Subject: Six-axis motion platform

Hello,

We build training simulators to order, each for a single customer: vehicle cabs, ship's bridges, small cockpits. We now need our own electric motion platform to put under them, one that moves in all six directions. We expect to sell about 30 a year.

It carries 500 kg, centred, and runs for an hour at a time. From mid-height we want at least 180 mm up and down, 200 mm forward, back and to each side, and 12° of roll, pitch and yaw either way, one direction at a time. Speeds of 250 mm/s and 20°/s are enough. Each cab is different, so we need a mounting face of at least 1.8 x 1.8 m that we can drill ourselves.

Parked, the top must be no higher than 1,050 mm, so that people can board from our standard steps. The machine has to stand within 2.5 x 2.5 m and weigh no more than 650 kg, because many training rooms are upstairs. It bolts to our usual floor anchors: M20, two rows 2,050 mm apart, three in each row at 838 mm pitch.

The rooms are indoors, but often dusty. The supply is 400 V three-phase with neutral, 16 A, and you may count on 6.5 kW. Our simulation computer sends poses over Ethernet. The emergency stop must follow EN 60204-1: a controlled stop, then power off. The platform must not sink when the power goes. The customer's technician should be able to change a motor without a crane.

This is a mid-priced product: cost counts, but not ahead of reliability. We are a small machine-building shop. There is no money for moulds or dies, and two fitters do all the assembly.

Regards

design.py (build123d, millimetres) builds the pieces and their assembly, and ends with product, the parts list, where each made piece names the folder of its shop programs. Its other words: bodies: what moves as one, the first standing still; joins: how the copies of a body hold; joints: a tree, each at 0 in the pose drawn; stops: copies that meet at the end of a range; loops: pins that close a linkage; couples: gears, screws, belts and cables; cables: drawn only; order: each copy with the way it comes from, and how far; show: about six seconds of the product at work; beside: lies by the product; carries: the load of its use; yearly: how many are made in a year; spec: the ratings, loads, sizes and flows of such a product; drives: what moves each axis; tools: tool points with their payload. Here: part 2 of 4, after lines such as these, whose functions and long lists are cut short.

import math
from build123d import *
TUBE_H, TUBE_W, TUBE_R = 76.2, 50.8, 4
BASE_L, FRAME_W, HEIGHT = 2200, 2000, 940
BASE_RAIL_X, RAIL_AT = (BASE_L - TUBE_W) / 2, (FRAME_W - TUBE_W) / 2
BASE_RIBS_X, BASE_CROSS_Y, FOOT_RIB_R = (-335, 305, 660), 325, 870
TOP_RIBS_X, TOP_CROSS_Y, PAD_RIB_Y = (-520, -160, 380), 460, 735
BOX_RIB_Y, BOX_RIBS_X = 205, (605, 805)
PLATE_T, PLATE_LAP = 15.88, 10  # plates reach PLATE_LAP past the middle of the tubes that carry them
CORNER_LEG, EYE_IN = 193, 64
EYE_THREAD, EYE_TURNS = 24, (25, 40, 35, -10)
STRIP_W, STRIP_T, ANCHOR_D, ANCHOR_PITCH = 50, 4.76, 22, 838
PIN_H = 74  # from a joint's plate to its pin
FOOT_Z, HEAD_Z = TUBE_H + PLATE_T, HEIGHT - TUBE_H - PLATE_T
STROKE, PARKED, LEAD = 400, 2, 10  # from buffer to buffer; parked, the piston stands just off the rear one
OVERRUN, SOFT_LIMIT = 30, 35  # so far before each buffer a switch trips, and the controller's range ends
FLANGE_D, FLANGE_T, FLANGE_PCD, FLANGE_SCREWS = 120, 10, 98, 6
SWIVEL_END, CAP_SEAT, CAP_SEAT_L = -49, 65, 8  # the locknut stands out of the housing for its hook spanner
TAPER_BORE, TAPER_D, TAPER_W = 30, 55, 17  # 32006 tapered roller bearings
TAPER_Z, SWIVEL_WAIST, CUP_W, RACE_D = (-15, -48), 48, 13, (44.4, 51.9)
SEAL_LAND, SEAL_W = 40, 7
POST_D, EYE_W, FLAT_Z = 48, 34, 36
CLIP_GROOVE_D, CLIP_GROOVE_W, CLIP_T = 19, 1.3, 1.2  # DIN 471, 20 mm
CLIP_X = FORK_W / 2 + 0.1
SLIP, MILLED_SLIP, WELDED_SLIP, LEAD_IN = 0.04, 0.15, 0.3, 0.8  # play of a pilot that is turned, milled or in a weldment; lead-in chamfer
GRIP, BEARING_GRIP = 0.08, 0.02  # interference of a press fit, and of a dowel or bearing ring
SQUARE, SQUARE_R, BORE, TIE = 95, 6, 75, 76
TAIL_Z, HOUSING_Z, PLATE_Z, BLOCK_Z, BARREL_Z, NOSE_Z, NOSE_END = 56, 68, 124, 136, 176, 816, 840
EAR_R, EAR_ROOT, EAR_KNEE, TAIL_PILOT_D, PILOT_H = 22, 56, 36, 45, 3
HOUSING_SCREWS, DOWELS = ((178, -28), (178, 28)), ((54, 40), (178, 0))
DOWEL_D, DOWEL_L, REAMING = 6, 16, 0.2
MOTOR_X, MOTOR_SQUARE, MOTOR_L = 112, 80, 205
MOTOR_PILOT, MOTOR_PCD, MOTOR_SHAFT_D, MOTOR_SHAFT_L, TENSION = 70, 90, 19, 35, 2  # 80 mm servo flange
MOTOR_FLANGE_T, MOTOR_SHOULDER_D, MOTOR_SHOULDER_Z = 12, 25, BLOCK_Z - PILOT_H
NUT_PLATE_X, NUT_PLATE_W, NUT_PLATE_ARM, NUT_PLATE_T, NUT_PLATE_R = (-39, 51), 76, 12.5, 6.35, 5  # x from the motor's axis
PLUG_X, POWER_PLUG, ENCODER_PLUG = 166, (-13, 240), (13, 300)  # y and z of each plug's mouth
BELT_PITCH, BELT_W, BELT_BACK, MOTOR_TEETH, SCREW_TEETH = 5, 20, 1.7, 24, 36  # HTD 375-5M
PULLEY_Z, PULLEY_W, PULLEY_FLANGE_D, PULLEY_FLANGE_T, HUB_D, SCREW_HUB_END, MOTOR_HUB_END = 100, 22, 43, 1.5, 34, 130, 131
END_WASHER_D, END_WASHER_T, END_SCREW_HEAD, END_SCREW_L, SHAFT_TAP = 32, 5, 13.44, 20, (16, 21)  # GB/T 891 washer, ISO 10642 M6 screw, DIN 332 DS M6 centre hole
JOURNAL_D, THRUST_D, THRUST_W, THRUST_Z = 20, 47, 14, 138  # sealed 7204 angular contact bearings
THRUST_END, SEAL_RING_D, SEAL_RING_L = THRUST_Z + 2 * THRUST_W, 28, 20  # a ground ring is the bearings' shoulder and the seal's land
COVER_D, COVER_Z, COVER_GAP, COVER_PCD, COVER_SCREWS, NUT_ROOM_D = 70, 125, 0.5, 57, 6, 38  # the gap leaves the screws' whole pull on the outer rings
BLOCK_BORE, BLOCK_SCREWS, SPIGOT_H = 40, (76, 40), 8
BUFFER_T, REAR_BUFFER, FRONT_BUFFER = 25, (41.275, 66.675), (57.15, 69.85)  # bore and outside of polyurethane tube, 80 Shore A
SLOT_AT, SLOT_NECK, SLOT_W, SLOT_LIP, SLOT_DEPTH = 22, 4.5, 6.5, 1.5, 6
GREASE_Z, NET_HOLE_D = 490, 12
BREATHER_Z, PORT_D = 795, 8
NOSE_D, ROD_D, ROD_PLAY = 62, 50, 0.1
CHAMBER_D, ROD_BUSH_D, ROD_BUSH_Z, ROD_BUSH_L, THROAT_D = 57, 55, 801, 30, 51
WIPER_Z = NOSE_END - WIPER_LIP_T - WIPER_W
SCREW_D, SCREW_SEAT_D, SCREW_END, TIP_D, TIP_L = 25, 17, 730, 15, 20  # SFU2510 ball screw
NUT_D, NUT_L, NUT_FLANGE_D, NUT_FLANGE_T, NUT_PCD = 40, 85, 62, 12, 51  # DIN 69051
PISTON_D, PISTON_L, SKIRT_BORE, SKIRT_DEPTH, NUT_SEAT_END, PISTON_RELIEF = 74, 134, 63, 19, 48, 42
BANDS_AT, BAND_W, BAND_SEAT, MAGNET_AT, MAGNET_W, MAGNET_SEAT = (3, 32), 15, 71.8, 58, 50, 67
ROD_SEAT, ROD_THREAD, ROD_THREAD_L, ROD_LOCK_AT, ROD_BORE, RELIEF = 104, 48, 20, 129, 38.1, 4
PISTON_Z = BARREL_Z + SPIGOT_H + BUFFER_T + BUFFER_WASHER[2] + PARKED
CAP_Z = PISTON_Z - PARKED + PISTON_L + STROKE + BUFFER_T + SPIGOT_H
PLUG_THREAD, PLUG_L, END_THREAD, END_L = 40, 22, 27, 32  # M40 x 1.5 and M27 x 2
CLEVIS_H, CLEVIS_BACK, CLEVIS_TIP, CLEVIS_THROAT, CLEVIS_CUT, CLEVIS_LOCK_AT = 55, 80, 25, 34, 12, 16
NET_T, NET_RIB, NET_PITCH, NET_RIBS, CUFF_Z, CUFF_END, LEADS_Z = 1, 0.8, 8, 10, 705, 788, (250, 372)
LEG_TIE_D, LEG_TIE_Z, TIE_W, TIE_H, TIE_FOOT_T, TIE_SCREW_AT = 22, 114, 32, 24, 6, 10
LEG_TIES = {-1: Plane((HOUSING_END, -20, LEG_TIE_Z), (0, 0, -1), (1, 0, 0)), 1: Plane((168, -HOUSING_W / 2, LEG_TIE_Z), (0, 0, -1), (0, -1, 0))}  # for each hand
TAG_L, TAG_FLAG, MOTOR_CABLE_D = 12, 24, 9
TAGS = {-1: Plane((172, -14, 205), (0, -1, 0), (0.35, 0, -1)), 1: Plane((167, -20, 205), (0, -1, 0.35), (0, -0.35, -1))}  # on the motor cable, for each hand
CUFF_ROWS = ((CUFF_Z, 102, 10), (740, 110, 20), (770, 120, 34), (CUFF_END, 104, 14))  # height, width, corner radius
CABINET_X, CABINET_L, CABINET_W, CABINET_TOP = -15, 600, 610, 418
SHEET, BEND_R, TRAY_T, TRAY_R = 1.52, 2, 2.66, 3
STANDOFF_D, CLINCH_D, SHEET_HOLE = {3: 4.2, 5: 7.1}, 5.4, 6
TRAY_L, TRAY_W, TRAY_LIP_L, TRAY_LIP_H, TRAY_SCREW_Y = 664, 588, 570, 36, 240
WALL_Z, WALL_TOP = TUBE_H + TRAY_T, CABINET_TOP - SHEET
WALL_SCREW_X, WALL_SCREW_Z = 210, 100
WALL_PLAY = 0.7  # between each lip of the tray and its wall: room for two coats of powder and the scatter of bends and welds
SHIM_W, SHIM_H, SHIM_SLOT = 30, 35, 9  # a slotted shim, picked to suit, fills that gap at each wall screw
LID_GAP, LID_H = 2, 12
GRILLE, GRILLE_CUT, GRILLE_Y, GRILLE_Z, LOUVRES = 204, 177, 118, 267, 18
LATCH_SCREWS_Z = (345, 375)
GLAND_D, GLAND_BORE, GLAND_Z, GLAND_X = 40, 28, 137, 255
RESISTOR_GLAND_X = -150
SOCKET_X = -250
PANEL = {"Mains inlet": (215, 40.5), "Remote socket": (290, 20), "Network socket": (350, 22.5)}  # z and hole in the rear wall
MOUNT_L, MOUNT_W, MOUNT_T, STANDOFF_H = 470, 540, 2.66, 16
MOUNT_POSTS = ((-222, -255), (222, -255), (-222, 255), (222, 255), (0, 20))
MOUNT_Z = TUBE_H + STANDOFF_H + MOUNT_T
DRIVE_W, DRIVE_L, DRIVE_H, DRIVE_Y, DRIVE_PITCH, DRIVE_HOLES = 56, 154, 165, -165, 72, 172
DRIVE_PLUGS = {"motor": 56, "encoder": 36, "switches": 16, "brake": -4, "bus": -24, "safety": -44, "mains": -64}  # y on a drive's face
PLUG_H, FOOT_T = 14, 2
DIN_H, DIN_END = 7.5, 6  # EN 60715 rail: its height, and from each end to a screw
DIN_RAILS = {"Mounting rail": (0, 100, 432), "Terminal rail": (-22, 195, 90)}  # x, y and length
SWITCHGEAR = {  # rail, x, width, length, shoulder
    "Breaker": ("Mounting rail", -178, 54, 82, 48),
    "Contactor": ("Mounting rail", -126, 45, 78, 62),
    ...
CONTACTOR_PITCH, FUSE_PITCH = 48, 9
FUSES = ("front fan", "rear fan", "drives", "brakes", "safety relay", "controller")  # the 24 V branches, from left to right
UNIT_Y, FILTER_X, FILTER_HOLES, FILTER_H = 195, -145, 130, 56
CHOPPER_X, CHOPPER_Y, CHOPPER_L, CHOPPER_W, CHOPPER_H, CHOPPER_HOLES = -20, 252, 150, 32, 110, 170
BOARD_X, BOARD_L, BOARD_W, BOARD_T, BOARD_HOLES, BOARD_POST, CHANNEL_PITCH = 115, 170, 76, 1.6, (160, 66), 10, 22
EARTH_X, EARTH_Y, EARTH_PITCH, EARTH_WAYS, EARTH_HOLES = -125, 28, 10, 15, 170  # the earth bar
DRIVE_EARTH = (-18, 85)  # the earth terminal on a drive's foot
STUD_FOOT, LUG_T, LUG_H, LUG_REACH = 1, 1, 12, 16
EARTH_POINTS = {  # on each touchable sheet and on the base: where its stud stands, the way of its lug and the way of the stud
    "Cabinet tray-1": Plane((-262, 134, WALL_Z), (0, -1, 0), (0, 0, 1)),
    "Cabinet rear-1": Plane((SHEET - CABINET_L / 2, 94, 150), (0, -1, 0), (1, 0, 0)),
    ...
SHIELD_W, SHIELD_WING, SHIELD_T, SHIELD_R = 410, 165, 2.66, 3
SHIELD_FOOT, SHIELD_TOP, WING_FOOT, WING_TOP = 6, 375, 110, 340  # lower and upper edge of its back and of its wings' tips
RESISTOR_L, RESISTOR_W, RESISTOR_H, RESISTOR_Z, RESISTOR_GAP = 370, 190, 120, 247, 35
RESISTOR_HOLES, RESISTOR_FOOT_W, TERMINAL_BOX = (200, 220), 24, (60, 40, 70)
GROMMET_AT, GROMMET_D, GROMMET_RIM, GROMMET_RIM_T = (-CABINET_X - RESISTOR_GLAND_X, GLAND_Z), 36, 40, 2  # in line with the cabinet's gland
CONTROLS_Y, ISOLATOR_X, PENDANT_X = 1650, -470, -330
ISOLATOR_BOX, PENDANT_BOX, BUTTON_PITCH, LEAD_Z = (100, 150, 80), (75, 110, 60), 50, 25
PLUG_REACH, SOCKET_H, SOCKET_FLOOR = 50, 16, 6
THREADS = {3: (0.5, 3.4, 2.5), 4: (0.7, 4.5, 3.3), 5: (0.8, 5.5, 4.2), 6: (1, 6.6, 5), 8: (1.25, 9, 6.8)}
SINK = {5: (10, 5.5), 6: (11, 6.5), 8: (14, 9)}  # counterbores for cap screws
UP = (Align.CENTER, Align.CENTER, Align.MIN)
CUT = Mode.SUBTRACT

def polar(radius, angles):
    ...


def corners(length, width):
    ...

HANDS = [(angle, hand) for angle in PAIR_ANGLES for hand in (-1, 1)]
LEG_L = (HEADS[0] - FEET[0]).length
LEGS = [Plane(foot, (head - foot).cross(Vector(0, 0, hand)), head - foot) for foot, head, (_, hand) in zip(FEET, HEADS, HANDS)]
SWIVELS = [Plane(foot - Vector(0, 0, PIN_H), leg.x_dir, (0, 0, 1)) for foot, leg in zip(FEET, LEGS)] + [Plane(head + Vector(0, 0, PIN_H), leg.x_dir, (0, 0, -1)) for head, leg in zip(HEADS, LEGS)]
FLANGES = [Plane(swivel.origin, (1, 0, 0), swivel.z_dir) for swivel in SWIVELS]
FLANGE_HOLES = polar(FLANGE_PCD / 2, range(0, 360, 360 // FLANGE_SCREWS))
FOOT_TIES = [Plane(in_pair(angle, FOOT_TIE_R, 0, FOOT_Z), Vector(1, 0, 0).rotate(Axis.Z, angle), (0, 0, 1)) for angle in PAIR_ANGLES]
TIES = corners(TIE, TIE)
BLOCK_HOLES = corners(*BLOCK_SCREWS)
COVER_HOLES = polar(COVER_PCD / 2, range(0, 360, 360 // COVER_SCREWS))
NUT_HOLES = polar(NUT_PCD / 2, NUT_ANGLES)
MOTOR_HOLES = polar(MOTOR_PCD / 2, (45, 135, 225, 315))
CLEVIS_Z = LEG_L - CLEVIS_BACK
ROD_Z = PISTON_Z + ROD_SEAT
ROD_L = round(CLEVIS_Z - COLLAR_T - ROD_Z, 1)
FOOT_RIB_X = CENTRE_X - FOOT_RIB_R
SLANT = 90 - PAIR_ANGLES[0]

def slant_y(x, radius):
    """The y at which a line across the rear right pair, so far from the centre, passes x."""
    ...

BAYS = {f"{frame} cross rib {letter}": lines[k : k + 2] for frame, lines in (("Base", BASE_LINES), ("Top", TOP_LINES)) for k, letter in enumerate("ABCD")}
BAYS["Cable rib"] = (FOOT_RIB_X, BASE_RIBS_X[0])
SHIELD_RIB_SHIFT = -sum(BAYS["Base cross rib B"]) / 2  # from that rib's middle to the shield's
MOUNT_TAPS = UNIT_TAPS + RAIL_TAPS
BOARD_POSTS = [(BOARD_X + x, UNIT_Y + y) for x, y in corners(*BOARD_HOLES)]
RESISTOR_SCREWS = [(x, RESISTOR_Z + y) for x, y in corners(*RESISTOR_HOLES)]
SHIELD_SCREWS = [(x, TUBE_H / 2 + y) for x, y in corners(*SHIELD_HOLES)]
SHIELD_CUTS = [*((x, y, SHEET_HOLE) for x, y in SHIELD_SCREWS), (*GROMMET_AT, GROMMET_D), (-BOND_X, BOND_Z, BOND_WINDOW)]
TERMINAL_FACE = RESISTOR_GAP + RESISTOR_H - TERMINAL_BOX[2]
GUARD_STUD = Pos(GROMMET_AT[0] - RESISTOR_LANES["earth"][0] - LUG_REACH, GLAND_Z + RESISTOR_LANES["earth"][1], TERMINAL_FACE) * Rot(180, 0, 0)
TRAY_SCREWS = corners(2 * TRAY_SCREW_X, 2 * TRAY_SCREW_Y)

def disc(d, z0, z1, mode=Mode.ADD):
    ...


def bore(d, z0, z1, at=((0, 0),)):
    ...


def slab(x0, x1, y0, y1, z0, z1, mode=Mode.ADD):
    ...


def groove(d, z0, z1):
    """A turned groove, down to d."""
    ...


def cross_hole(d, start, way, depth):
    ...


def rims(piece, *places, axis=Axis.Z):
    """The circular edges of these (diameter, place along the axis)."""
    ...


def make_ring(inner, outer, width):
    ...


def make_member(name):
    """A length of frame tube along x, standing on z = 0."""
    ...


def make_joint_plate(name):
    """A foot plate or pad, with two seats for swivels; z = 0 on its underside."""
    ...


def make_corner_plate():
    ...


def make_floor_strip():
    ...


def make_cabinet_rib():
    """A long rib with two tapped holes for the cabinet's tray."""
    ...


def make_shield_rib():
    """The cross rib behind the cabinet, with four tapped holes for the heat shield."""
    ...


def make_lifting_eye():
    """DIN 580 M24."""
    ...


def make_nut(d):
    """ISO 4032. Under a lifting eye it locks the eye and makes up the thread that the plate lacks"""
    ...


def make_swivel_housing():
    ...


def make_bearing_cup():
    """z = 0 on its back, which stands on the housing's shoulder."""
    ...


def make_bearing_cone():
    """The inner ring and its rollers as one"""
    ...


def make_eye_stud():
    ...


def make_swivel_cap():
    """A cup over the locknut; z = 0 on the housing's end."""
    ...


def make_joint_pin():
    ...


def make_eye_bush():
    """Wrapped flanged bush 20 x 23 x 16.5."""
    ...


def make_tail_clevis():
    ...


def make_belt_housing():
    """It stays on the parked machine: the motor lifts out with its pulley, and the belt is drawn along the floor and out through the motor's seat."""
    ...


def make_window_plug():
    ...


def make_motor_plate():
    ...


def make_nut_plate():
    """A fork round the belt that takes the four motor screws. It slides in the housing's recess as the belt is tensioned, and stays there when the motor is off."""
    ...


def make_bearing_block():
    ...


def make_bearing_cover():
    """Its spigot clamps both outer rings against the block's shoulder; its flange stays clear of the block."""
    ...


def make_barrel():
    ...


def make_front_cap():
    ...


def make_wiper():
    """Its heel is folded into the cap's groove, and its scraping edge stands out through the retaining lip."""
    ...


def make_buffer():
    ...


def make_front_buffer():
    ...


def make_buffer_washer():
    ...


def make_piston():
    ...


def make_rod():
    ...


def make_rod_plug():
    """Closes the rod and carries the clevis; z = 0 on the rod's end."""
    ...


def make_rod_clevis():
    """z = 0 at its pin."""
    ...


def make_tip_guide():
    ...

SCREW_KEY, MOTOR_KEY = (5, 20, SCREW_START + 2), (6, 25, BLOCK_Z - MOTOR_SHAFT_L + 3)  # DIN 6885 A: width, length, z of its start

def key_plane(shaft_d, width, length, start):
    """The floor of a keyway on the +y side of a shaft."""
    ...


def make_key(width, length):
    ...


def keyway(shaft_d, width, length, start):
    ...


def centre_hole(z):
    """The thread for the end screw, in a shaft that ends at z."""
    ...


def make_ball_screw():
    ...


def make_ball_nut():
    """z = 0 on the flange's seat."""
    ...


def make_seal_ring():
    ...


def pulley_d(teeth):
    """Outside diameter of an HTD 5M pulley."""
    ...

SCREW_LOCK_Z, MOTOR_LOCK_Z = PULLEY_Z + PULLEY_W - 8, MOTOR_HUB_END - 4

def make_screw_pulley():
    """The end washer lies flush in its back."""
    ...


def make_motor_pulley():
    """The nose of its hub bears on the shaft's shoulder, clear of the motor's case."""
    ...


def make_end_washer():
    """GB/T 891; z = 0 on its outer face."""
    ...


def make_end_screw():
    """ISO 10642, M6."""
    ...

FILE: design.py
def make_belt():
    """The belt's back; its teeth are left out"""
    large, small = pulley_d(SCREW_TEETH) / 2, pulley_d(MOTOR_TEETH) / 2
    lean = math.degrees(math.acos((large - small) / MOTOR_X))
    with BuildPart() as belt:
        for extra, mode in ((BELT_BACK, Mode.ADD), (0, CUT)):
            with BuildSketch(Plane.XY.offset(PULLEY_Z + (PULLEY_W - BELT_W) / 2)):
                Circle(large + extra)
                with Locations((MOTOR_X, 0)):
                    Circle(small + extra)
                Polygon(*polar(large + extra, (lean, -lean)), *((MOTOR_X + x, y) for x, y in polar(small + extra, (-lean, lean))), align=None)
            extrude(amount=BELT_W, mode=mode)
    return belt.part


def make_motor():
    """The servo's case: flange, stator, brake and encoder cover, with both plugs."""
    with BuildPart() as motor:
        with BuildSketch(Plane.XY.offset(BLOCK_Z)):
            RectangleRounded(MOTOR_SQUARE, MOTOR_SQUARE, 5)
        extrude(amount=MOTOR_L)
        chamfer(motor.edges().group_by(Axis.Z)[-1], 2)
        with BuildSketch(Plane.XY.offset(BLOCK_Z + MOTOR_FLANGE_T)):  # flutes over the flange screws
            with Locations(*corners(MOTOR_SQUARE, MOTOR_SQUARE)):
                RectangleRounded(28, 28, 6)
        extrude(amount=MOTOR_L, mode=CUT)
        for seam in (130, 165):  # between stator, brake and encoder
            with BuildSketch(Plane.XY.offset(BLOCK_Z + seam)):
                Rectangle(MOTOR_SQUARE, MOTOR_SQUARE)
                Rectangle(MOTOR_SQUARE - 1.5, MOTOR_SQUARE - 1.5, mode=CUT)
            extrude(amount=1, mode=CUT)
        disc(MOTOR_PILOT, BLOCK_Z - PILOT_H, BLOCK_Z)
        for y, z in (POWER_PLUG, ENCODER_PLUG):
            slab(MOTOR_SQUARE / 2 - 1, PLUG_X - MOTOR_X + 9, y - 11, y + 11, z, z + 28)
        bore(MOTOR_SHOULDER_D + 0.2, MOTOR_SHOULDER_Z, BLOCK_Z + 30)
        bore(THREADS[6][1], BLOCK_Z, BLOCK_Z + MOTOR_FLANGE_T, MOTOR_HOLES)
    return motor.part


def make_motor_shaft():
    with BuildPart() as shaft:
        disc(MOTOR_SHAFT_D, BLOCK_Z - MOTOR_SHAFT_L, MOTOR_SHOULDER_Z)
        disc(MOTOR_SHOULDER_D, MOTOR_SHOULDER_Z, BLOCK_Z + 29.9)
        chamfer(rims(shaft, (MOTOR_SHAFT_D, BLOCK_Z - MOTOR_SHAFT_L)), LEAD_IN)
        keyway(MOTOR_SHAFT_D, *MOTOR_KEY)
        centre_hole(BLOCK_Z - MOTOR_SHAFT_L)
    return shaft.part


def make_sleeve():
    """Blue polyethylene net, stretched over the barrel and turned back at the top."""
    with BuildPart() as sleeve:
        with BuildSketch(Plane.XY.offset(BLOCK_Z)):
            RectangleRounded(SQUARE + 2 * NET_T, SQUARE + 2 * NET_T, SQUARE_R + NET_T)
            with PolarLocations(SQUARE / 2 + NET_T, 4):  # the mesh is drawn as lengthwise strands
                with GridLocations(0, NET_PITCH, 1, NET_RIBS):
                    Polygon((0, -NET_PITCH / 2), (NET_RIB, 0), (0, NET_PITCH / 2), align=None)
        extrude(amount=CUFF_Z - BLOCK_Z)
        for z, width, radius in CUFF_ROWS:
            with BuildSketch(Plane.XY.offset(z)):
                RectangleRounded(width, width, radius)
        loft()
        with BuildSketch(Plane.XY.offset(BLOCK_Z)):
            RectangleRounded(SQUARE - GRIP, SQUARE - GRIP, SQUARE_R)
        extrude(amount=CUFF_END - BLOCK_Z, mode=CUT)
        for z0, z1 in (*((z - 2, z + SWITCH_L + 2) for z in SWITCHES_Z), *((z, z + LEAD_RISE) for z in LEADS_Z)):  # meshes drawn aside over the switches and round their leads
            slab(SLOT_AT - 3, SLOT_AT + 3, -SQUARE, SQUARE, z0, z1, CUT)
        cross_hole(NET_HOLE_D, (0, 0, GREASE_Z), (0, 1, 0), SQUARE)
    return sleeve.part


SWITCH_L, SWITCH_REACH = 28, 24  # the long magnet holds a switch on from its trip point to 18 into the buffer
SWITCH_PLUG_D, SWITCH_PLUG_L, SWITCH_PLUG_X, SWITCH_PLUG_Z, LEAD_LANES = 10, 44, 183, 228, (-24, -13)
SWITCH_Z = PISTON_Z - PARKED + MAGNET_AT + (MAGNET_W - SWITCH_L) / 2
SWITCHES_Z = (SWITCH_Z + OVERRUN - SWITCH_REACH, SWITCH_Z + STROKE - OVERRUN + SWITCH_REACH)
LEAD_RISE = 35  # so far before LEADS_Z each lead begins to leave the slot


def make_limit_switch():
    """Magnetic switch that drops into a T-slot through its neck; x = 0 on the barrel's face, z = 0 at the end that has the lead."""
    # Both switches lie with their leads toward the foot, and the magnet band is glued with its north edge toward the rod:
    # so each answers to the field over the band, and neither to the reversed field beyond its edges
    half = (SLOT_NECK - SLIP) / 2
    with BuildPart() as switch:
        slab(-SLOT_DEPTH, -0.2, -half, half, 0, SWITCH_L)
        with BuildSketch(Plane.YZ):  # a quarter turn of this screw swings a cam under the slot's lips; the cam isn't drawn
            with Locations((0, SWITCH_L / 2)):
                RegularPolygon(0.75, 6, major_radius=False)
        extrude(amount=-2, mode=CUT)
    return switch.part


def make_cable_tag():
    """A marker tie with its flag."""
    with BuildPart() as tag:
        disc(MOTOR_CABLE_D + 2, -TAG_L / 2, TAG_L / 2)
        slab(0, TAG_FLAG, -0.5, 0.5, -TAG_L / 2, TAG_L / 2)
        bore(MOTOR_CABLE_D, -TAG_L / 2, TAG_L / 2)
    return tag.part


def make_switch_plug():
    """A keyed M8 plug and coupling in a switch's lead."""
    with BuildPart() as plug:
        disc(SWITCH_PLUG_D - 2, 0, SWITCH_PLUG_L)
        disc(SWITCH_PLUG_D, SWITCH_PLUG_L / 2 - 5, SWITCH_PLUG_L / 2 + 5)
        chamfer(rims(plug, (SWITCH_PLUG_D - 2, 0), (SWITCH_PLUG_D - 2, SWITCH_PLUG_L)), 1)
        bore(3, 0, SWITCH_PLUG_L)
    return plug.part


def make_port_plug(passage):
    """M8 flush plug, with a grease valve or a sintered filter in its passage."""
    with BuildPart() as plug:
        disc(PORT_D, -8, 0)
        bore(passage, -3, 0)
    return plug.part


def make_locknut(thread, outer, width):
    """DIN 981."""
    with BuildPart() as nut:
        disc(outer, 0, width)
        bore(thread, 0, width)
        with PolarLocations(outer / 2, 4):
            Box(4, 5, width, align=UP, mode=CUT)
    return nut.part


def make_circlip(groove_d, outer, thickness):
    """DIN 471."""
    with BuildPart() as clip:
        with BuildSketch():
            with Locations((0, -0.5)):
                Circle(outer / 2)
            with Locations(*polar(groove_d / 2 + 2, (72, 108))):
                Circle(2.2)
                Circle(0.9, mode=CUT)
            Circle(groove_d / 2, mode=CUT)
            Rectangle(2, outer, align=(Align.CENTER, Align.MIN), mode=CUT)
        extrude(amount=thickness)
    return clip.part


def key_socket(flats, z0, z1):
    with BuildSketch(Plane.XY.offset(z0)) as socket:
        RegularPolygon(flats / 2, 6, major_radius=False)
    extrude(socket.sketch, z1 - z0, mode=CUT)


def make_cap_screw(d, length):
    """ISO 4762."""
    head, flats = {5: (8.5, 4), 6: (10, 5), 8: (13, 6)}[d]
    with BuildPart() as screw:
        disc(d, -length, 0)
        disc(head, 0, d)
        chamfer(rims(screw, (d, -length), (head, d)), 0.6)
        key_socket(flats, 0.45 * d, d)
    return screw.part


def make_button_screw(d, length):
    """ISO 7380."""
    with BuildPart() as screw:
        disc(d, -length, 0)
        disc(1.9 * d, 0, 0.55 * d)
        fillet(rims(screw, (1.9 * d, 0.55 * d)), 0.45 * d)
        key_socket({3: 2, 4: 2.5, 5: 3}[d], 0.15 * d, d)
    return screw.part


def make_set_screw(d, length):
    """ISO 4026."""
    with BuildPart() as screw:
        disc(d, -length, 0)
        chamfer(rims(screw, (d, -length)), 0.6)
        key_socket(d / 2, -d / 2, 0)
    return screw.part


def make_dowel():
    """ISO 2338."""
    with BuildPart() as dowel:
        disc(DOWEL_D, 0, DOWEL_L)
        chamfer(dowel.edges().filter_by(GeomType.CIRCLE), 0.6)
    return dowel.part


# ================================================================ cabinet
def lip(plane, width, reach, height, thickness, radius):
    """A flat with a flange bent up at both ends: its outside runs to +-reach along the plane's x, and up to height."""
    with BuildSketch(plane) as section:
        with Locations((0, height)):
            RectangleRounded(2 * reach, 2 * height, radius + thickness)
            RectangleRounded(2 * (reach - thickness), 2 * (height - thickness), radius, mode=CUT)
        Rectangle(2 * reach, height, align=(Align.CENTER, Align.MIN), mode=Mode.INTERSECT)
    extrude(section.sketch, width / 2, both=True)


TRAY_REACH = CABINET_W / 2 - SHEET - WALL_PLAY


def make_tray():
    """z = 0 on the base's tubes."""
    with BuildPart() as tray:
        lip(Plane.YZ, TRAY_LIP_L, TRAY_REACH, TRAY_LIP_H, TRAY_T, TRAY_R)
        Box(TRAY_L, TRAY_W, TRAY_T, align=UP)
        bore(SHEET_HOLE, 0, TRAY_T, TRAY_SCREWS)
        bore(STANDOFF_D[5], 0, TRAY_T, MOUNT_POSTS)
        for x in (-WALL_SCREW_X, WALL_SCREW_X):
            cross_hole(5, (x, -CABINET_W / 2, WALL_SCREW_Z - TUBE_H), (0, 1, 0), CABINET_W)
    return tray.part


def make_wall_shim():
    """z = 0 on the tray's lip, y up; the slot opens downward from the screw's axis."""
    with BuildPart() as shim:
        with BuildSketch():
            RectangleRounded(SHIM_W, SHIM_H, 3)
            SlotCenterPoint((0, -SHIM_H / 2), (0, 0), SHIM_SLOT, mode=CUT)
        extrude(amount=WALL_PLAY)
    return shim.part


def make_walls(side):
    """Two walls bent from one sheet: the front and the right (side 1), or the rear and the left (side -1)."""
    x, y = side * CABINET_L / 2, -side * CABINET_W / 2
    t = side * SHEET
    with BuildPart() as walls:
        with BuildSketch(Plane.XY.offset(WALL_Z)) as section:
            Polygon((-x, y), (x, y), (x, -y - t), (x - t, -y - t), (x - t, y + t), (-x, y + t), align=None)
            fillet(section.vertices().sort_by_distance((x - t, y + t))[0], BEND_R)
            fillet(section.vertices().sort_by_distance((x, y))[0], BEND_R + SHEET)
        extrude(amount=WALL_TOP - WALL_Z)
        with BuildSketch(Plane.YZ):
            with Locations((-GRILLE_Y, GRILLE_Z), (GRILLE_Y, GRILLE_Z)):
                Rectangle(GRILLE_CUT, GRILLE_CUT)
        extrude(amount=2 * x, mode=CUT)
        for along, z, d in side_holes(side):
            cross_hole(d, (0, along, z), (side, 0, 0), CABINET_L)
        for along, z, d in end_holes(side):
            cross_hole(d, (along, 0, z), (0, -side, 0), CABINET_W)
    return walls.part


def side_holes(side):
    """y, z and diameter of the round holes in the right or left wall."""
    latch = [(0, z, CLINCH_D) for z in LATCH_SCREWS_Z]
    return latch if side > 0 else [*latch, (0, GLAND_Z, GLAND_D + 0.5)]


def end_holes(side):
    """x, z and diameter of the holes in the front or rear wall."""
    holes = [*((x, WALL_SCREW_Z, SHEET_HOLE) for x in (-WALL_SCREW_X, WALL_SCREW_X)), (GLAND_X, GLAND_Z, GLAND_D + 0.5)]
    if side < 0:
        holes += [(RESISTOR_GLAND_X, GLAND_Z, GLAND_D + 0.5), *((SOCKET_X, z, d) for z, d in PANEL.values())]
    return holes


LID_REACH = (CABINET_L / 2 + LID_GAP + SHEET, CABINET_W / 2 + LID_GAP + SHEET)
LID_FLAT = tuple(2 * (reach - BEND_R - SHEET) for reach in LID_REACH)


def make_lid():
    """Drawn upside down, as it is bent."""
    with BuildPart() as lid:
        lip(Plane.XZ, LID_FLAT[1], LID_REACH[0], LID_H, SHEET, BEND_R)
        lip(Plane.YZ, LID_FLAT[0], LID_REACH[1], LID_H, SHEET, BEND_R)
    return lid.part


def make_mounting_plate():
    with BuildPart() as plate:
        with BuildSketch():
            RectangleRounded(MOUNT_L, MOUNT_W, 5)
        extrude(amount=MOUNT_T)
        bore(SHEET_HOLE, 0, MOUNT_T, MOUNT_POSTS)
        bore(4, 0, MOUNT_T, MOUNT_TAPS)
        bore(STANDOFF_D[3], 0, MOUNT_T, BOARD_POSTS)
    return plate.part


def make_brake_board():
    with BuildPart() as board:
        Box(BOARD_L, BOARD_W, BOARD_T, align=UP)
        bore(3.2, 0, BOARD_T, corners(*BOARD_HOLES))
    return board.part


def make_grille(fan):
    """A snap-in louvred filter, with or without its fan; z = 0 on the wall's outside, y up."""
    frame = GRILLE_CUT - 0.4
    with BuildPart() as grille:
        with BuildSketch():
            RectangleRounded(GRILLE, GRILLE, 4)
        extrude(amount=9)
        chamfer(grille.edges().group_by(Axis.Z)[-1], 2)
        slab(-frame / 2, frame / 2, -frame / 2, frame / 2, -20, 0)
        with GridLocations(frame, 120, 2, 2):  # barbs behind the sheet
            slab(-0.8, 0.8, -6, 6, -SHEET - 3, -SHEET)
        slab(3 - frame / 2, frame / 2 - 3, 3 - frame / 2, frame / 2 - 3, -20, -1, CUT)
        with BuildSketch(Plane.YZ):
            with GridLocations(10, 0, LOUVRES, 1):
                Polygon((-6, 9), (1, -1), (5, -1), (-1, 9), align=None)
        extrude(amount=frame / 2 - 4, both=True, mode=CUT)
        if fan:
            slab(-frame / 2, frame / 2, -frame / 2, frame / 2, -22, -20)
            slab(-60, 60, -60, 60, -60, -22)
            bore(114, -57, -20)
            with PolarLocations(38, 4, 45):
                disc(36, -60, -57, CUT)
            disc(44, -57, -26)
            with Locations((0, 0, -40)):
                with PolarLocations(37, 7):
                    Box(34, 26, 1.5, rotation=(40, 0, 0))
    return grille.part


def make_latch():
    """Toggle latch, shut: z = 0 on the wall, y is the height in the cabinet."""
    stand = LID_GAP + SHEET + 1
    with BuildPart() as latch:
        slab(-11, 11, LATCH_SCREWS_Z[0] - 10, LATCH_SCREWS_Z[1] + 22, 0, 1.5)
        for x in (-11, 8):  # the lever's cheeks
            slab(x, x + 3, LATCH_SCREWS_Z[0] - 10, LATCH_SCREWS_Z[1] + 22, 1.5, 12)
        slab(-11, 11, LATCH_SCREWS_Z[0] + 7, LATCH_SCREWS_Z[1] - 7, 10, 12)
        slab(-11, 11, LATCH_SCREWS_Z[1] + 10, LATCH_SCREWS_Z[1] + 22, 1.5, 10)
        slab(-8, 8, LATCH_SCREWS_Z[1] + 22, CABINET_TOP + 2, stand, stand + 2)
        slab(-8, 8, CABINET_TOP, CABINET_TOP + 2, -8, stand)  # the hook
        bore(THREADS[4][1], 0, 1.5, [(0, z) for z in LATCH_SCREWS_Z])
    return latch.part


def hexagon(flats, z0, z1):
    with BuildSketch(Plane.XY.offset(z0)) as section:
        RegularPolygon(flats / 2, 6, major_radius=False)
    extrude(section.sketch, z1 - z0)


def make_gland():
    """M40 split cable gland: its halves close round cables that have their plugs on; z = 0 on the wall's outside."""
    with BuildPart() as gland:
        disc(GLAND_D, -12, 0)
        hexagon(46, 0, 5)
        disc(44, 5, 26)
        fillet(rims(gland, (44, 26)), 5)
        bore(GLAND_BORE, -12, 26)
        with GridLocations(44, 0, 2, 1):  # the seam
            slab(-0.5, 0.5, -0.25, 0.25, 5, 26, CUT)
    return gland.part


def make_panel_nut(thread):
    with BuildPart() as nut:
        hexagon(thread + 6, -5, 0)
        bore(thread, -5, 0)
    return nut.part


PANEL_DEPTH = 40


def panel_thread(name):
    return math.floor(PANEL[name][1] - 0.1)


def socket_mouth(name, mode):
    """The keyed mouth of a socket, or the nose of the plug that fills it."""
    d = panel_thread(name)
    with BuildSketch(Plane.XY.offset(SOCKET_FLOOR)) as mouth:
        Circle(d / 2 - 2)
        with Locations((0, d / 2 - 2)):
            Rectangle(3, 4, mode=CUT)
    extrude(mouth.sketch, SOCKET_H - SOCKET_FLOOR, mode=mode)


def make_panel_part(name):
    """A socket for one round hole; z = 0 on the wall's outside."""
    with BuildPart() as part:
        disc(panel_thread(name), -PANEL_DEPTH, 0)
        disc(panel_thread(name) + 10, 0, 4)
        disc(panel_thread(name) + 2, 4, SOCKET_H)
        socket_mouth(name, CUT)
    return part.part


def make_lead_plug(name):
    """The plug in that socket."""
    with BuildPart() as plug:
        disc(panel_thread(name) + 2, SOCKET_H, PLUG_REACH)
        chamfer(plug.edges().group_by(Axis.Z)[-1], panel_thread(name) / 4)
        socket_mouth(name, Mode.ADD)
    return plug.part


def control_box(width, length, height):
    """A plastic case with the seam of its lid, and a gland toward -y."""
    with BuildSketch() as outline:
        RectangleRounded(width, length, 6)
    extrude(outline.sketch, height)
    with BuildSketch(Plane.XY.offset(height - 20)) as seam:
        Rectangle(width, length)
        RectangleRounded(width - 2, length - 2, 5, mode=CUT)
    extrude(seam.sketch, 1, mode=CUT)
    with Locations(Plane((0, -length / 2, LEAD_Z), z_dir=(0, -1, 0))):
        Cylinder(12, 20, align=UP)


def make_isolator():
    height = ISOLATOR_BOX[2]
    with BuildPart() as isolator:
        control_box(*ISOLATOR_BOX)
        slab(-32, 32, -32, 32, height, height + 6)
        disc(52, height + 6, height + 16)
        slab(-5, 5, -26, 26, height + 16, height + 32)
        cross_hole(8, (-5, 18, height + 24), (1, 0, 0), 10)  # for a padlock
    return isolator.part


def make_pendant():
    with BuildPart() as pendant:
        control_box(*PENDANT_BOX)
    return pendant.part


def make_push_button(head_d, head_h):
    """z = 0 on the pendant's lid."""
    with BuildPart() as button:
        disc(30, 0, head_h)
        disc(head_d, head_h, 2 * head_h)
        fillet(rims(button, (head_d, 2 * head_h)), head_h / 2)
    return button.part


def make_clinch_nut():
    with BuildPart() as nut:
        disc(CLINCH_D, -0.9, 0)
        disc(7.9, 0, 2)
        bore(4, -0.9, 2)
    return nut.part


def make_drive():
    """Servo drive on its back: foot, case, heat sink, display and plugs."""
    with BuildPart() as drive:
        Box(DRIVE_W, DRIVE_HOLES + 12, FOOT_T, align=UP)
        Box(DRIVE_W, DRIVE_L, DRIVE_H, align=UP)
        with Locations((DRIVE_W / 2, 0, 60)):
            with GridLocations(0, 12, 1, 12):
                Box(24, 7, 100, mode=CUT)
        for y in DRIVE_PLUGS.values():
            slab(-16, 16, y - 7, y + 7, DRIVE_H, DRIVE_H + PLUG_H)
        slab(-20, 20, 65, 74, DRIVE_H - 1, DRIVE_H, CUT)
        with Locations(DRIVE_EARTH):
            Box(12, 12, PLUG_H, align=UP)
        bore(THREADS[4][1], 0, FOOT_T, [(0, -DRIVE_HOLES / 2), (0, DRIVE_HOLES / 2)])
    return drive.part


def make_din_rail(name):
    half = DIN_RAILS[name][2] / 2
    with BuildPart() as rail:
        slab(-half, half, -13.5, 13.5, 0, DIN_H)
        slab(-half, half, -17.5, 17.5, DIN_H - 1, DIN_H)
        slab(-half, half, -12.5, 12.5, 1, DIN_H, CUT)
        bore(THREADS[4][1], 0, 1, [(DIN_END - half, 0), (half - DIN_END, 0)])
    return rail.part


def make_switchgear(name):
    """A unit that clips on the rail, with a row of terminals on each shoulder; z = 0 on the rail."""
    *_, width, length, shoulder = SWITCHGEAR[name]
    with BuildPart() as unit:
        slab(-width / 2, width / 2, -length / 2, length / 2, -4, shoulder)
        slab(-width / 2, width / 2, 18 - length / 2, length / 2 - 18, shoulder, shoulder + 16)
        slab(-width / 2, width / 2, -17.55, 17.55, -1.05, 0, CUT)
        slab(-width / 2, width / 2, -16.9, 16.9, -4, 0, CUT)
        if name == "Breaker":
            slab(-22, 22, -4, 4, shoulder + 16, shoulder + 26)
        if name == "Fuse block":  # the seams between its fuse carriers
            with GridLocations(FUSE_PITCH, 0, len(FUSES) - 1, 1):
                slab(-0.5, 0.5, -length / 2, length / 2, shoulder, shoulder + 16, CUT)
    return unit.part


def make_filter():
    with BuildPart() as unit:
        Box(FILTER_HOLES + 14, 60, FOOT_T, align=UP)
        Box(FILTER_HOLES - 20, 60, FILTER_H, align=UP)
        with GridLocations(80, 0, 2, 1):
            slab(-8, 8, -24, 24, FILTER_H, FILTER_H + PLUG_H)
        bore(THREADS[4][1], 0, FOOT_T, [(-FILTER_HOLES / 2, 0), (FILTER_HOLES / 2, 0)])
    return unit.part


def make_braking_unit():
    with BuildPart() as unit:
        Box(CHOPPER_HOLES + 12, CHOPPER_W, FOOT_T, align=UP)
        Box(CHOPPER_L, CHOPPER_W, CHOPPER_H, align=UP)
        with Locations((0, CHOPPER_W / 2, 40)):
            with GridLocations(12, 0, 12, 1):
                Box(7, 16, 60, mode=CUT)
        with GridLocations(50, 0, 3, 1):
            slab(-16, 16, -7, 7, CHOPPER_H, CHOPPER_H + PLUG_H)
        bore(THREADS[4][1], 0, FOOT_T, [(-CHOPPER_HOLES / 2, 0), (CHOPPER_HOLES / 2, 0)])
    return unit.part


def make_heat_shield():
    """A bright back between resistor and cabinet, and two wings that keep plugs, leads and hands from the guard's ends; open above and below for the draught."""
    corner = SHIELD_R + SHIELD_T
    with BuildPart() as shield:
        lip(Plane.XZ.offset(-(SHIELD_FOOT + SHIELD_TOP) / 2), SHIELD_TOP - SHIELD_FOOT, SHIELD_W / 2, SHIELD_WING, SHIELD_T, SHIELD_R)
        with BuildSketch(Plane.YZ):
            Polygon((SHIELD_FOOT, corner), (WING_FOOT, SHIELD_WING), (SHIELD_FOOT, SHIELD_WING), align=None)
            Polygon((SHIELD_TOP, corner), (SHIELD_TOP, SHIELD_WING), (WING_TOP, SHIELD_WING), align=None)
        extrude(amount=SHIELD_W, both=True, mode=CUT)
        for x, y, d in SHIELD_CUTS:
            bore(d, 0, SHIELD_T, [(x, y)])
        bore(5, 0, SHIELD_T, RESISTOR_SCREWS)
    return shield.part


def make_grommet():
    with BuildPart() as grommet:
        disc(GROMMET_RIM, -GROMMET_RIM_T, SHIELD_T + GROMMET_RIM_T)
        groove(GROMMET_D, 0, SHIELD_T)
        bore(GLAND_BORE, -GROMMET_RIM_T, SHIELD_T + GROMMET_RIM_T)
    return grommet.part


def make_resistor():
    """A louvred guard on two feet, and under it, in the cool air, the terminal box with the guard's earth stud; z = 0 on the shield."""
    front, under = RESISTOR_GAP + RESISTOR_H, RESISTOR_Z - RESISTOR_W / 2
    with BuildPart() as unit:
        slab(-RESISTOR_L / 2, RESISTOR_L / 2, under, under + RESISTOR_W, RESISTOR_GAP, front)
        with Locations((0, RESISTOR_Z)):
            with GridLocations(RESISTOR_HOLES[0], 0, 2, 1):
                Box(RESISTOR_FOOT_W, RESISTOR_HOLES[1] + RESISTOR_FOOT_W, FOOT_T, align=UP)
                Box(FOOT_T, RESISTOR_W, RESISTOR_GAP, align=UP)
        with Locations((0, RESISTOR_Z, front)):
            with GridLocations(110, 14, 3, 11):
                Box(90, 6, 6, mode=CUT)
        slab(RESISTOR_L / 2 - TERMINAL_BOX[0], RESISTOR_L / 2, under - TERMINAL_BOX[1], under, TERMINAL_FACE, front)
        with Locations(GUARD_STUD):
            add(make_earth_stud())
        bore(THREADS[5][1], 0, FOOT_T, RESISTOR_SCREWS)
    return unit.part


def make_earth_terminal():
    """A bar of terminals on two bare feet, which earth the mounting plate and its rails."""
    with BuildPart() as bar:
        Box(EARTH_HOLES + 12, 10, FOOT_T, align=UP)
        Box(EARTH_WAYS * EARTH_PITCH, 10, PLUG_H, align=UP)
        bore(THREADS[4][1], 0, FOOT_T, [(-EARTH_HOLES / 2, 0), (EARTH_HOLES / 2, 0)])
    return bar.part


def make_earth_stud():
    """ISO 13918 PT, M6."""
    with BuildPart() as stud:
        disc(7.5, 0, STUD_FOOT)
        disc(6, STUD_FOOT, LUG_H)
    return stud.part


def make_earth_lug():
    """A toothed ring lug with an upright crimp barrel."""
    with BuildPart() as lug:
        disc(12, 0, LUG_T)
        slab(0, LUG_REACH, -3, 3, 0, LUG_T)
        with Locations((LUG_REACH, 0)):
            disc(7, 0, LUG_H - STUD_FOOT)
        bore(THREADS[6][1], 0, LUG_T)
    return lug.part

def make_cable_tie():
    """A tie on a self-adhesive mount; the cables run along x."""
    with BuildPart() as tie:
        slab(-14, 14, -14, 14, 0, 3)
        with BuildSketch(Plane.YZ):
            with Locations((0, 3 + TIE_H / 2)):
                RectangleRounded(TIE_W + 3, TIE_H + 3, 9.5)
                RectangleRounded(TIE_W, TIE_H, 8, mode=CUT)
        extrude(amount=3, both=True)
    return tie.part


def make_screwed_tie(width, height, radius):
    """A heavy tie on a mount with one sunk screw; the cables run along x."""
    with BuildPart() as tie:
        slab(-6, TIE_SCREW_AT + 7, -8, 8, 0, TIE_FOOT_T)
        with BuildSketch(Plane.YZ):
            with Locations((0, TIE_FOOT_T + height / 2)):
                RectangleRounded(width + 3, height + 3, radius + 1.5)
                RectangleRounded(width, height, radius, mode=CUT)
        extrude(amount=4, both=True)
        bore(THREADS[4][1], 0, TIE_FOOT_T, [(TIE_SCREW_AT, 0)])
        bore(8.5, TIE_FOOT_T / 2, TIE_FOOT_T, [(TIE_SCREW_AT, 0)])
    return tie.part


# ================================================================ placing the copies
CABINET = Pos(CABINET_X, 0, 0)
MOUNT = CABINET * Pos(0, 0, MOUNT_Z)
MOTOR = Pos(MOTOR_X, 0, 0)
DOWN = Rot(180, 0, 0)
BACK_TO_BACK = (Pos(0, 0, TAPER_Z[0]), Pos(0, 0, TAPER_Z[1] + TAPER_W) * DOWN)
PIN_ENDS = [Plane((side * CLIP_X, 0, PIN_H), (0, 0, 1), (side, 0, 0)).location for side in (1, -1)]
SIDES = {side: CABINET * Plane((side * CABINET_L / 2, 0, 0), (0, side, 0), (side, 0, 0)).location for side in (-1, 1)}
ENDS = {side: CABINET * Plane((0, side * CABINET_W / 2, 0), (-side, 0, 0), (0, side, 0)).location for side in (-1, 1)}
REAR = {name: ENDS[1] * Pos(-SOCKET_X, z, 0) for name, (z, _) in PANEL.items()}
SHIELD = Plane((0, BASE_CROSS_Y + TUBE_W / 2, 0), (-1, 0, 0), (0, 1, 0)).location
RESISTOR = SHIELD * Pos(0, 0, SHIELD_T)
SHAFT_ENDS = (Pos(0, 0, PULLEY_Z) * DOWN, Pos(MOTOR_X, 0, PULLEY_Z - PULLEY_FLANGE_T - END_WASHER_T) * DOWN)
ENTRIES = [ENDS[1] * Pos(-GLAND_X, GLAND_Z, 0), SIDES[-1] * Pos(0, GLAND_Z, 0), ENDS[-1] * Pos(GLAND_X, GLAND_Z, 0), ENDS[1] * Pos(-RESISTOR_GLAND_X, GLAND_Z, 0)]  # one for each pair of legs, one for the resistor and the earth bond
EARTH_SEATS = [Plane(CABINET * point.location) if name.startswith("Cabinet") else point for name, point in EARTH_POINTS.items()]
LUG_SEATS = [*EARTH_SEATS, Plane(RESISTOR * GUARD_STUD)]
LID_TIE = Plane((-230, SHEET - CABINET_W / 2, 375), (1, 0, 0), (0, 1, 0))  # inside the front wall, for the lid's earth lead
LEFT_TIES_X, RIGHT_TIES_Y, REAR_TIES_Y = (-780, -660, -500), (540, 470), (600, 740, 880)
TIE_POINTS = [  # the rib, x, y and turn of each tie
    *(("Cable rib-1", x, 0, 0) for x in LEFT_TIES_X),
    *(("Cabinet rib-2", BASE_RIBS_X[1], side * y, 90) for side in (-1, 1) for y in RIGHT_TIES_Y),
    *(("Cabinet rib-1", BASE_RIBS_X[0], y, 90) for y in REAR_TIES_Y),
]
LEG_TIE_SEATS = [Plane(leg.location * LEG_TIES[hand].location) for leg, (_, hand) in zip(LEGS, HANDS)]
TAG_SEATS = [Plane(leg.location * TAGS[hand].location) for leg, (_, hand) in zip(LEGS, HANDS)]
SWITCH_SLOTS = [Plane(leg.location * Pos(SLOT_AT, -hand * SQUARE / 2, 0) * Rot(0, 0, -90 * hand)) for leg, (_, hand) in zip(LEGS, HANDS)]  # on each barrel's upper face
PENDANT = Pos(PENDANT_X, CONTROLS_Y, 0)
TOP_Z = HEIGHT - TUBE_H


def on(planes, piece, *places):
    """Copies of a piece at these places in each of the planes."""
    return [plane.location * place * piece for plane in planes for place in places or [Pos()]]


def pattern(points, z, turn=Rot()):
    return [Pos(x, y, z) * turn for x, y in points]


def radial(x, y, z):
    """The place of a set screw or plug whose top is at this point and which points at the leg's axis."""
    return Plane((x, y, z), z_dir=(x, y, 0)).location


def across(name, z, *ys):
    piece = make_member(name)
    return [Pos(sum(BAYS[name]) / 2, side * y, z) * piece for y in ys for side in ((-1, 1) if y else (1,))]


def on_rail(name, shift=0):
    rail, x, *_ = SWITCHGEAR[name]
    return MOUNT * Pos(x + shift, DIN_RAILS[rail][1], DIN_H)


if __name__ == "__main__":
    base_rail, frame_rail, long_rib, slant_rib, pad_rib = (make_member(name) for name in ("Base rail", "Frame rail", "Long rib", "Slant rib", "Pad rib"))
    cabinet_rib, corner_plate, floor_strip, lifting_eye = make_cabinet_rib(), make_corner_plate(), make_floor_strip(), make_lifting_eye()
    corner_places = [Pos(x, y, TUBE_H) * Rot(0, 0, 90 * k) for k, (x, y) in enumerate(corners(2 * BASE_RAIL_X, 2 * RAIL_AT))]
    slant_x = sum(BASE_RIBS_X[1:]) / 2
    slant_y_mid = slant_y(slant_x, FOOT_RIB_R)
    m4, m5, lock5 = make_button_screw(4, 8), make_button_screw(5, 10), make_set_screw(5, 8)
    fan, vent, latch, clinch, gland, gland_nut, shim = make_grille(True), make_grille(False), make_latch(), make_clinch_nut(), make_gland(), make_panel_nut(GLAND_D), make_wall_shim()
    drive, contactor, cable_tie, m3 = make_drive(), make_switchgear("Contactor"), make_cable_tie(), make_button_screw(3, 6)
    plate_post, board_post = make_ring(5, STANDOFF_D[5], STANDOFF_H), make_ring(3, STANDOFF_D[3], BOARD_POST)
    eye_nut, behind = make_nut(EYE_THREAD), Pos(0, 0, -SHEET)

    assembly = Compound(children=[
        *[Rot(0, 0, turn) * Pos(0, RAIL_AT, 0) * base_rail for turn in (180, 0)],  # Base rail
        *[Rot(0, 0, turn) * Pos(0, BASE_RAIL_X, 0) * frame_rail for turn in (90, 270)],  # Frame rail
        *[Pos(x, 0, 0) * Rot(0, 0, 90) * cabinet_rib for x in BASE_RIBS_X[:2]],  # Cabinet rib
        Pos(BASE_RIBS_X[2], 0, 0) * Rot(0, 0, 90) * long_rib,  # Long rib-1
        *across("Base cross rib A", 0, BASE_CROSS_Y),  # Base cross rib A
        Pos(-SHIELD_RIB_SHIFT, -BASE_CROSS_Y, 0) * make_member("Base cross rib B"),  # Base cross rib B-1
        Pos(-SHIELD_RIB_SHIFT, BASE_CROSS_Y, 0) * make_shield_rib(),  # Shield rib-1
        *across("Base cross rib C", 0, BASE_CROSS_Y),  # Base cross rib C
        *across("Base cross rib D", 0, BASE_CROSS_Y),  # Base cross rib D
        Pos(FOOT_RIB_X, 0, 0) * Rot(0, 0, 90) * make_member("Foot rib"),  # Foot rib-1
        *across("Cable rib", 0, 0),  # Cable rib
        Pos(slant_x, slant_y_mid, 0) * Rot(0, 0, -SLANT) * slant_rib,  # Slant rib-1
        Pos(slant_x, -slant_y_mid, TUBE_H) * Rot(0, 0, SLANT) * DOWN * slant_rib,  # Slant rib-2
        *[Pos(0, side * (FRAME_W + STRIP_W) / 2, 0) * floor_strip for side in (-1, 1)],  # Floor strip
        *[place * corner_plate for place in corner_places],  # Corner plate
        *[Pos((place * Pos(EYE_IN, EYE_IN, PLATE_T)).position) * Rot(0, 0, turn) * lifting_eye for place, turn in zip(corner_places, EYE_TURNS)],  # Lifting eye
        *[place * Pos(EYE_IN, EYE_IN, 0) * DOWN * eye_nut for place in corner_places],  # Eye nut
        Pos(0, 0, TUBE_H) * make_joint_plate("Rear foot plate"),  # Rear foot plate-1
        Pos(0, 0, TUBE_H) * make_joint_plate("Left foot plate"),  # Left foot plate-1
        Pos(0, 0, TUBE_H) * make_joint_plate("Front foot plate"),  # Front foot plate-1

        *[Rot(0, 0, turn) * Pos(0, RAIL_AT, TOP_Z) * frame_rail for turn in (180, 270, 0, 90)],  # Frame rail
        *[Pos(x, 0, TOP_Z) * Rot(0, 0, 90) * long_rib for x in TOP_RIBS_X],  # Long rib
        *across("Top cross rib A", TOP_Z, TOP_CROSS_Y),  # Top cross rib A
        *across("Top cross rib B", TOP_Z, TOP_CROSS_Y, PAD_RIB_Y),  # Top cross rib B
        *across("Top cross rib C", TOP_Z, TOP_CROSS_Y),  # Top cross rib C
        *across("Top cross rib D", TOP_Z, TOP_CROSS_Y, BOX_RIB_Y),  # Top cross rib D
        *[Pos(x, 0, TOP_Z) * Rot(0, 0, 90) * pad_rib for x in BOX_RIBS_X],  # Pad rib
        Pos(0, 0, HEAD_Z) * make_joint_plate("Rear pad"),  # Rear pad-1
        Pos(0, 0, HEAD_Z) * make_joint_plate("Front pad"),  # Front pad-1
        Pos(0, 0, HEAD_Z) * make_joint_plate("Right pad"),  # Right pad-1

        *on(FLANGES, make_swivel_housing()),  # Swivel housing
        *on(FLANGES, make_cap_screw(8, 25), *pattern(FLANGE_HOLES, FLANGE_T)),  # Flange screw
        *on(FLANGES, make_bearing_cup(), *BACK_TO_BACK),  # Swivel bearing cup
        *on(FLANGES, make_ring(SEAL_LAND, TAPER_D, SEAL_W), Pos(0, 0, FLANGE_T - SEAL_W)),  # Swivel seal
        *on(FLANGES, make_swivel_cap(), Pos(0, 0, SWIVEL_END)),  # Swivel cap
        *on(SWIVELS, make_bearing_cone(), *BACK_TO_BACK),  # Swivel bearing cone
        *on(SWIVELS, make_eye_stud()),  # Eye stud
        *on(SWIVELS, make_locknut(TAPER_BORE, 45, 7), Pos(0, 0, TAPER_Z[1] - 7)),  # Stud nut
        *on(SWIVELS, make_eye_bush(), *(end * Pos(0, 0, EYE_W / 2 - CLIP_X) for end in PIN_ENDS)),  # Eye bush
        *on(SWIVELS, make_joint_pin(), PIN_ENDS[0] * Pos(0, 0, -CLIP_X)),  # Joint pin
        *on(SWIVELS, make_circlip(CLIP_GROOVE_D, 25, CLIP_T), *PIN_ENDS),  # Pin clip

        *on(LEGS, make_tail_clevis()),  # Tail clevis
        *on(LEGS, make_belt_housing()),  # Belt housing
        *on(LEGS, make_window_plug()),  # Window plug
        *on(LEGS, make_motor_plate()),  # Motor plate
        *on(LEGS, make_bearing_cover()),  # Bearing cover
        *on(LEGS, make_cap_screw(5, 16), *pattern(COVER_HOLES, COVER_Z + SINK[5][1], DOWN)),  # Cover screw
        *on(LEGS, make_bearing_block()),  # Bearing block
        *on(LEGS, make_barrel()),  # Barrel
        *on(LEGS, make_front_cap()),  # Front cap
        *on(LEGS, make_sleeve()),  # Net sleeve
        *on(LEGS, make_cap_screw(8, 140), *pattern(TIES, TAIL_Z, DOWN)),  # Tie screw
        *on(LEGS, make_cap_screw(8, 45), *pattern(TIES, NOSE_Z - SINK[8][1])),  # Cap screw
        *on(LEGS, make_cap_screw(6, 20), *pattern(BLOCK_HOLES, PLATE_Z + SINK[6][1], DOWN)),  # Block screw
        *on(LEGS, make_cap_screw(6, 60), *pattern(HOUSING_SCREWS, HOUSING_Z + SINK[6][1], DOWN)),  # Housing screw
        *on(LEGS, make_dowel(), *pattern(DOWELS, PLATE_Z - DOWEL_L / 2)),  # Dowel
        *on(LEGS, make_ring(33.6, THRUST_D, THRUST_W), Pos(0, 0, THRUST_Z + THRUST_W), Pos(0, 0, THRUST_Z)),  # Screw bearing outer ring
        *on(LEGS, make_ring(SEAL_RING_D, BLOCK_BORE, SEAL_W), Pos(0, 0, BARREL_Z + SPIGOT_H - SEAL_W)),  # Screw seal
        *on(LEGS, make_buffer(), Pos(0, 0, BARREL_Z + SPIGOT_H)),  # Buffer
        *on(LEGS, make_buffer_washer(), Pos(0, 0, BARREL_Z + SPIGOT_H + BUFFER_T)),  # Buffer washer
        *on(LEGS, make_front_buffer(), Pos(0, 0, CAP_Z - SPIGOT_H - BUFFER_T)),  # Front buffer
        *on(LEGS, make_ring(ROD_D + SLIP, ROD_BUSH_D + GRIP, ROD_BUSH_L), Pos(0, 0, ROD_BUSH_Z)),  # Rod bush
        *on(LEGS, make_wiper(), Pos(0, 0, WIPER_Z)),  # Wiper
        *on(SWITCH_SLOTS, make_limit_switch(), *(Pos(0, 0, z) for z in SWITCHES_Z)),  # Limit switch
        *on(LEGS, make_switch_plug(), *(Pos(SWITCH_PLUG_X, y, SWITCH_PLUG_Z) for y in LEAD_LANES)),  # Switch plug
        *on(LEGS, make_port_plug(2), radial(0, SQUARE / 2, GREASE_Z)),  # Grease plug
        *on(LEGS, make_port_plug(5), radial(SQUARE / 2, 0, BREATHER_Z)),  # Breather
        *on(LEGS, make_motor(), MOTOR),  # Servo motor
        *on(LEGS, make_nut_plate(), Pos(MOTOR_X, 0, PLATE_Z - NUT_PLATE_T)),  # Nut plate
        *on(LEGS, make_cap_screw(6, 30), *(MOTOR * place for place in pattern(MOTOR_HOLES, BLOCK_Z + MOTOR_FLANGE_T))),  # Motor screw
        *on(LEGS, make_belt()),  # Belt
        *on(LEG_TIE_SEATS, make_screwed_tie(LEG_TIE_D, LEG_TIE_D, 10)),  # Leg tie
        *on(TAG_SEATS, make_cable_tag()),  # Cable tag
        *on(FOOT_TIES, make_screwed_tie(2 * LEG_TIE_D, TIE_H, 8)),  # Foot tie
        *on(LEG_TIE_SEATS + FOOT_TIES, make_button_screw(4, 10), Pos(TIE_SCREW_AT, 0, TIE_FOOT_T / 2)),  # Mount screw

        *on(LEGS, make_motor_shaft(), MOTOR),  # Motor shaft
        *on(LEGS, make_key(*MOTOR_KEY[:2]), MOTOR * key_plane(MOTOR_SHAFT_D, *MOTOR_KEY).location),  # Motor key
        *on(LEGS, make_motor_pulley(), MOTOR),  # Motor pulley
        *on(LEGS, make_ball_screw()),  # Ball screw
        *on(LEGS, make_ring(JOURNAL_D, 33.5, THRUST_W), Pos(0, 0, THRUST_Z + THRUST_W), Pos(0, 0, THRUST_Z)),  # Screw bearing inner ring
        *on(LEGS, make_seal_ring(), Pos(0, 0, THRUST_END)),  # Seal ring
        *on(LEGS, make_locknut(JOURNAL_D, 32, 6), Pos(0, 0, THRUST_Z - 6)),  # Screw nut
        *on(LEGS, make_key(*SCREW_KEY[:2]), key_plane(SCREW_SEAT_D, *SCREW_KEY).location),  # Screw key
        *on(LEGS, make_screw_pulley()),  # Screw pulley
        *on(LEGS, make_end_washer(), *SHAFT_ENDS),  # End washer
        *on(LEGS, make_end_screw(), *SHAFT_ENDS),  # End screw
        *on(LEGS, lock5, radial(-SCREW_SEAT_D / 2 - 8, 0, SCREW_LOCK_Z), MOTOR * radial(-MOTOR_SHAFT_D / 2 - 8, 0, MOTOR_LOCK_Z)),  # Pulley set screw
        *on(LEGS, make_tip_guide(), Pos(0, 0, SCREW_END)),  # Tip guide
        *on(LEGS, make_circlip(14.3, 19, 1), Pos(0, 0, SCREW_END + TIP_L + 0.1)),  # Tip clip

        *on(LEGS, make_ball_nut(), Pos(0, 0, PISTON_Z + SKIRT_DEPTH)),  # Ball nut
        *on(LEGS, make_cap_screw(6, 25), *pattern(NUT_HOLES, PISTON_Z + SKIRT_DEPTH - NUT_FLANGE_T, DOWN)),  # Nut screw
        *on(LEGS, make_piston(), Pos(0, 0, PISTON_Z)),  # Piston
        *on(LEGS, make_ring(BAND_SEAT, BORE - 0.2, BAND_W - 0.2), *(Pos(0, 0, PISTON_Z + at + 0.1) for at in BANDS_AT)),  # Guide band
        *on(LEGS, make_ring(MAGNET_SEAT + 0.1, PISTON_D - 1, MAGNET_W - 0.2), Pos(0, 0, PISTON_Z + MAGNET_AT + 0.1)),  # Magnet ring
        *on(LEGS, make_rod(), Pos(0, 0, ROD_Z)),  # Rod
        *on(LEGS, make_set_screw(5, 10), radial(0, (ROD_D - ROD_PLAY) / 2 + 10, PISTON_Z + ROD_LOCK_AT)),  # Rod set screw
        *on(LEGS, make_rod_plug(), Pos(0, 0, ROD_Z + ROD_L)),  # Rod plug
        *on(LEGS, make_rod_clevis(), Pos(0, 0, LEG_L)),  # Rod clevis
        *on(LEGS, make_set_screw(6, 12), radial(0, END_THREAD / 2 + 12, CLEVIS_Z + CLEVIS_LOCK_AT)),  # Clevis set screw

        CABINET * Pos(0, 0, TUBE_H) * make_tray(),  # Cabinet tray-1
        CABINET * make_walls(1),  # Cabinet front-1
        CABINET * make_walls(-1),  # Cabinet rear-1
        CABINET * Pos(0, 0, CABINET_TOP) * DOWN * make_lid(),  # Cabinet lid-1
        *on(EARTH_SEATS, make_earth_stud()),  # Earth stud
        *on(LUG_SEATS, make_earth_lug(), Pos(0, 0, STUD_FOOT)),  # Earth lug
        *on(LUG_SEATS, make_nut(6), Pos(0, 0, STUD_FOOT + LUG_T)),  # Earth nut
        *[CABINET * place * m5 for place in pattern(TRAY_SCREWS, WALL_Z)],  # Tray screw
        *[CABINET * Plane((x, y, WALL_SCREW_Z), z_dir=(0, y, 0)).location * m5 for x, y in corners(2 * WALL_SCREW_X, CABINET_W)],  # Wall screw
        *[CABINET * Plane((x, y, WALL_SCREW_Z), (-y, 0, 0), (0, y, 0)).location * shim for x, y in corners(2 * WALL_SCREW_X, 2 * TRAY_REACH)],  # Wall shim
        *[SIDES[-1] * Pos(y, GRILLE_Z, 0) * fan for y in (-GRILLE_Y, GRILLE_Y)],  # Filter fan
        *[SIDES[1] * Pos(y, GRILLE_Z, 0) * vent for y in (-GRILLE_Y, GRILLE_Y)],  # Exit filter
        *[wall * latch for wall in SIDES.values()],  # Latch
        *[wall * Pos(0, z, 1.5) * m4 for wall in SIDES.values() for z in LATCH_SCREWS_Z],  # Latch screw
        *[wall * Pos(0, z, -SHEET) * DOWN * clinch for wall in SIDES.values() for z in LATCH_SCREWS_Z],  # Latch nut
        *[entry * gland for entry in ENTRIES],  # Gland
        *[entry * behind * gland_nut for entry in ENTRIES],  # Gland nut
        SHIELD * make_heat_shield(),  # Heat shield-1
        *[SHIELD * place * m5 for place in pattern(SHIELD_SCREWS, SHIELD_T)],  # Shield screw
        SHIELD * Pos(*GROMMET_AT, 0) * make_grommet(),  # Grommet-1
        RESISTOR * make_resistor(),  # Braking resistor-1
        *[RESISTOR * place * m5 for place in pattern(RESISTOR_SCREWS, FOOT_T)],  # Resistor screw
        REAR["Mains inlet"] * make_panel_part("Mains inlet"),  # Mains inlet-1
        REAR["Remote socket"] * make_panel_part("Remote socket"),  # Remote socket-1
        REAR["Network socket"] * make_panel_part("Network socket"),  # Network socket-1
        REAR["Mains inlet"] * make_lead_plug("Mains inlet"),  # Mains plug-1
        REAR["Remote socket"] * make_lead_plug("Remote socket"),  # Remote plug-1
        REAR["Mains inlet"] * behind * make_panel_nut(panel_thread("Mains inlet")),  # Mains inlet nut-1
        REAR["Remote socket"] * behind * make_panel_nut(panel_thread("Remote socket")),  # Remote socket nut-1
        REAR["Network socket"] * behind * make_panel_nut(panel_thread("Network socket")),  # Network socket nut-1
        *[CABINET * place * plate_post for place in pattern(MOUNT_POSTS, TUBE_H)],  # Plate standoff
        MOUNT * Pos(0, 0, -MOUNT_T) * make_mounting_plate(),  # Mounting plate-1
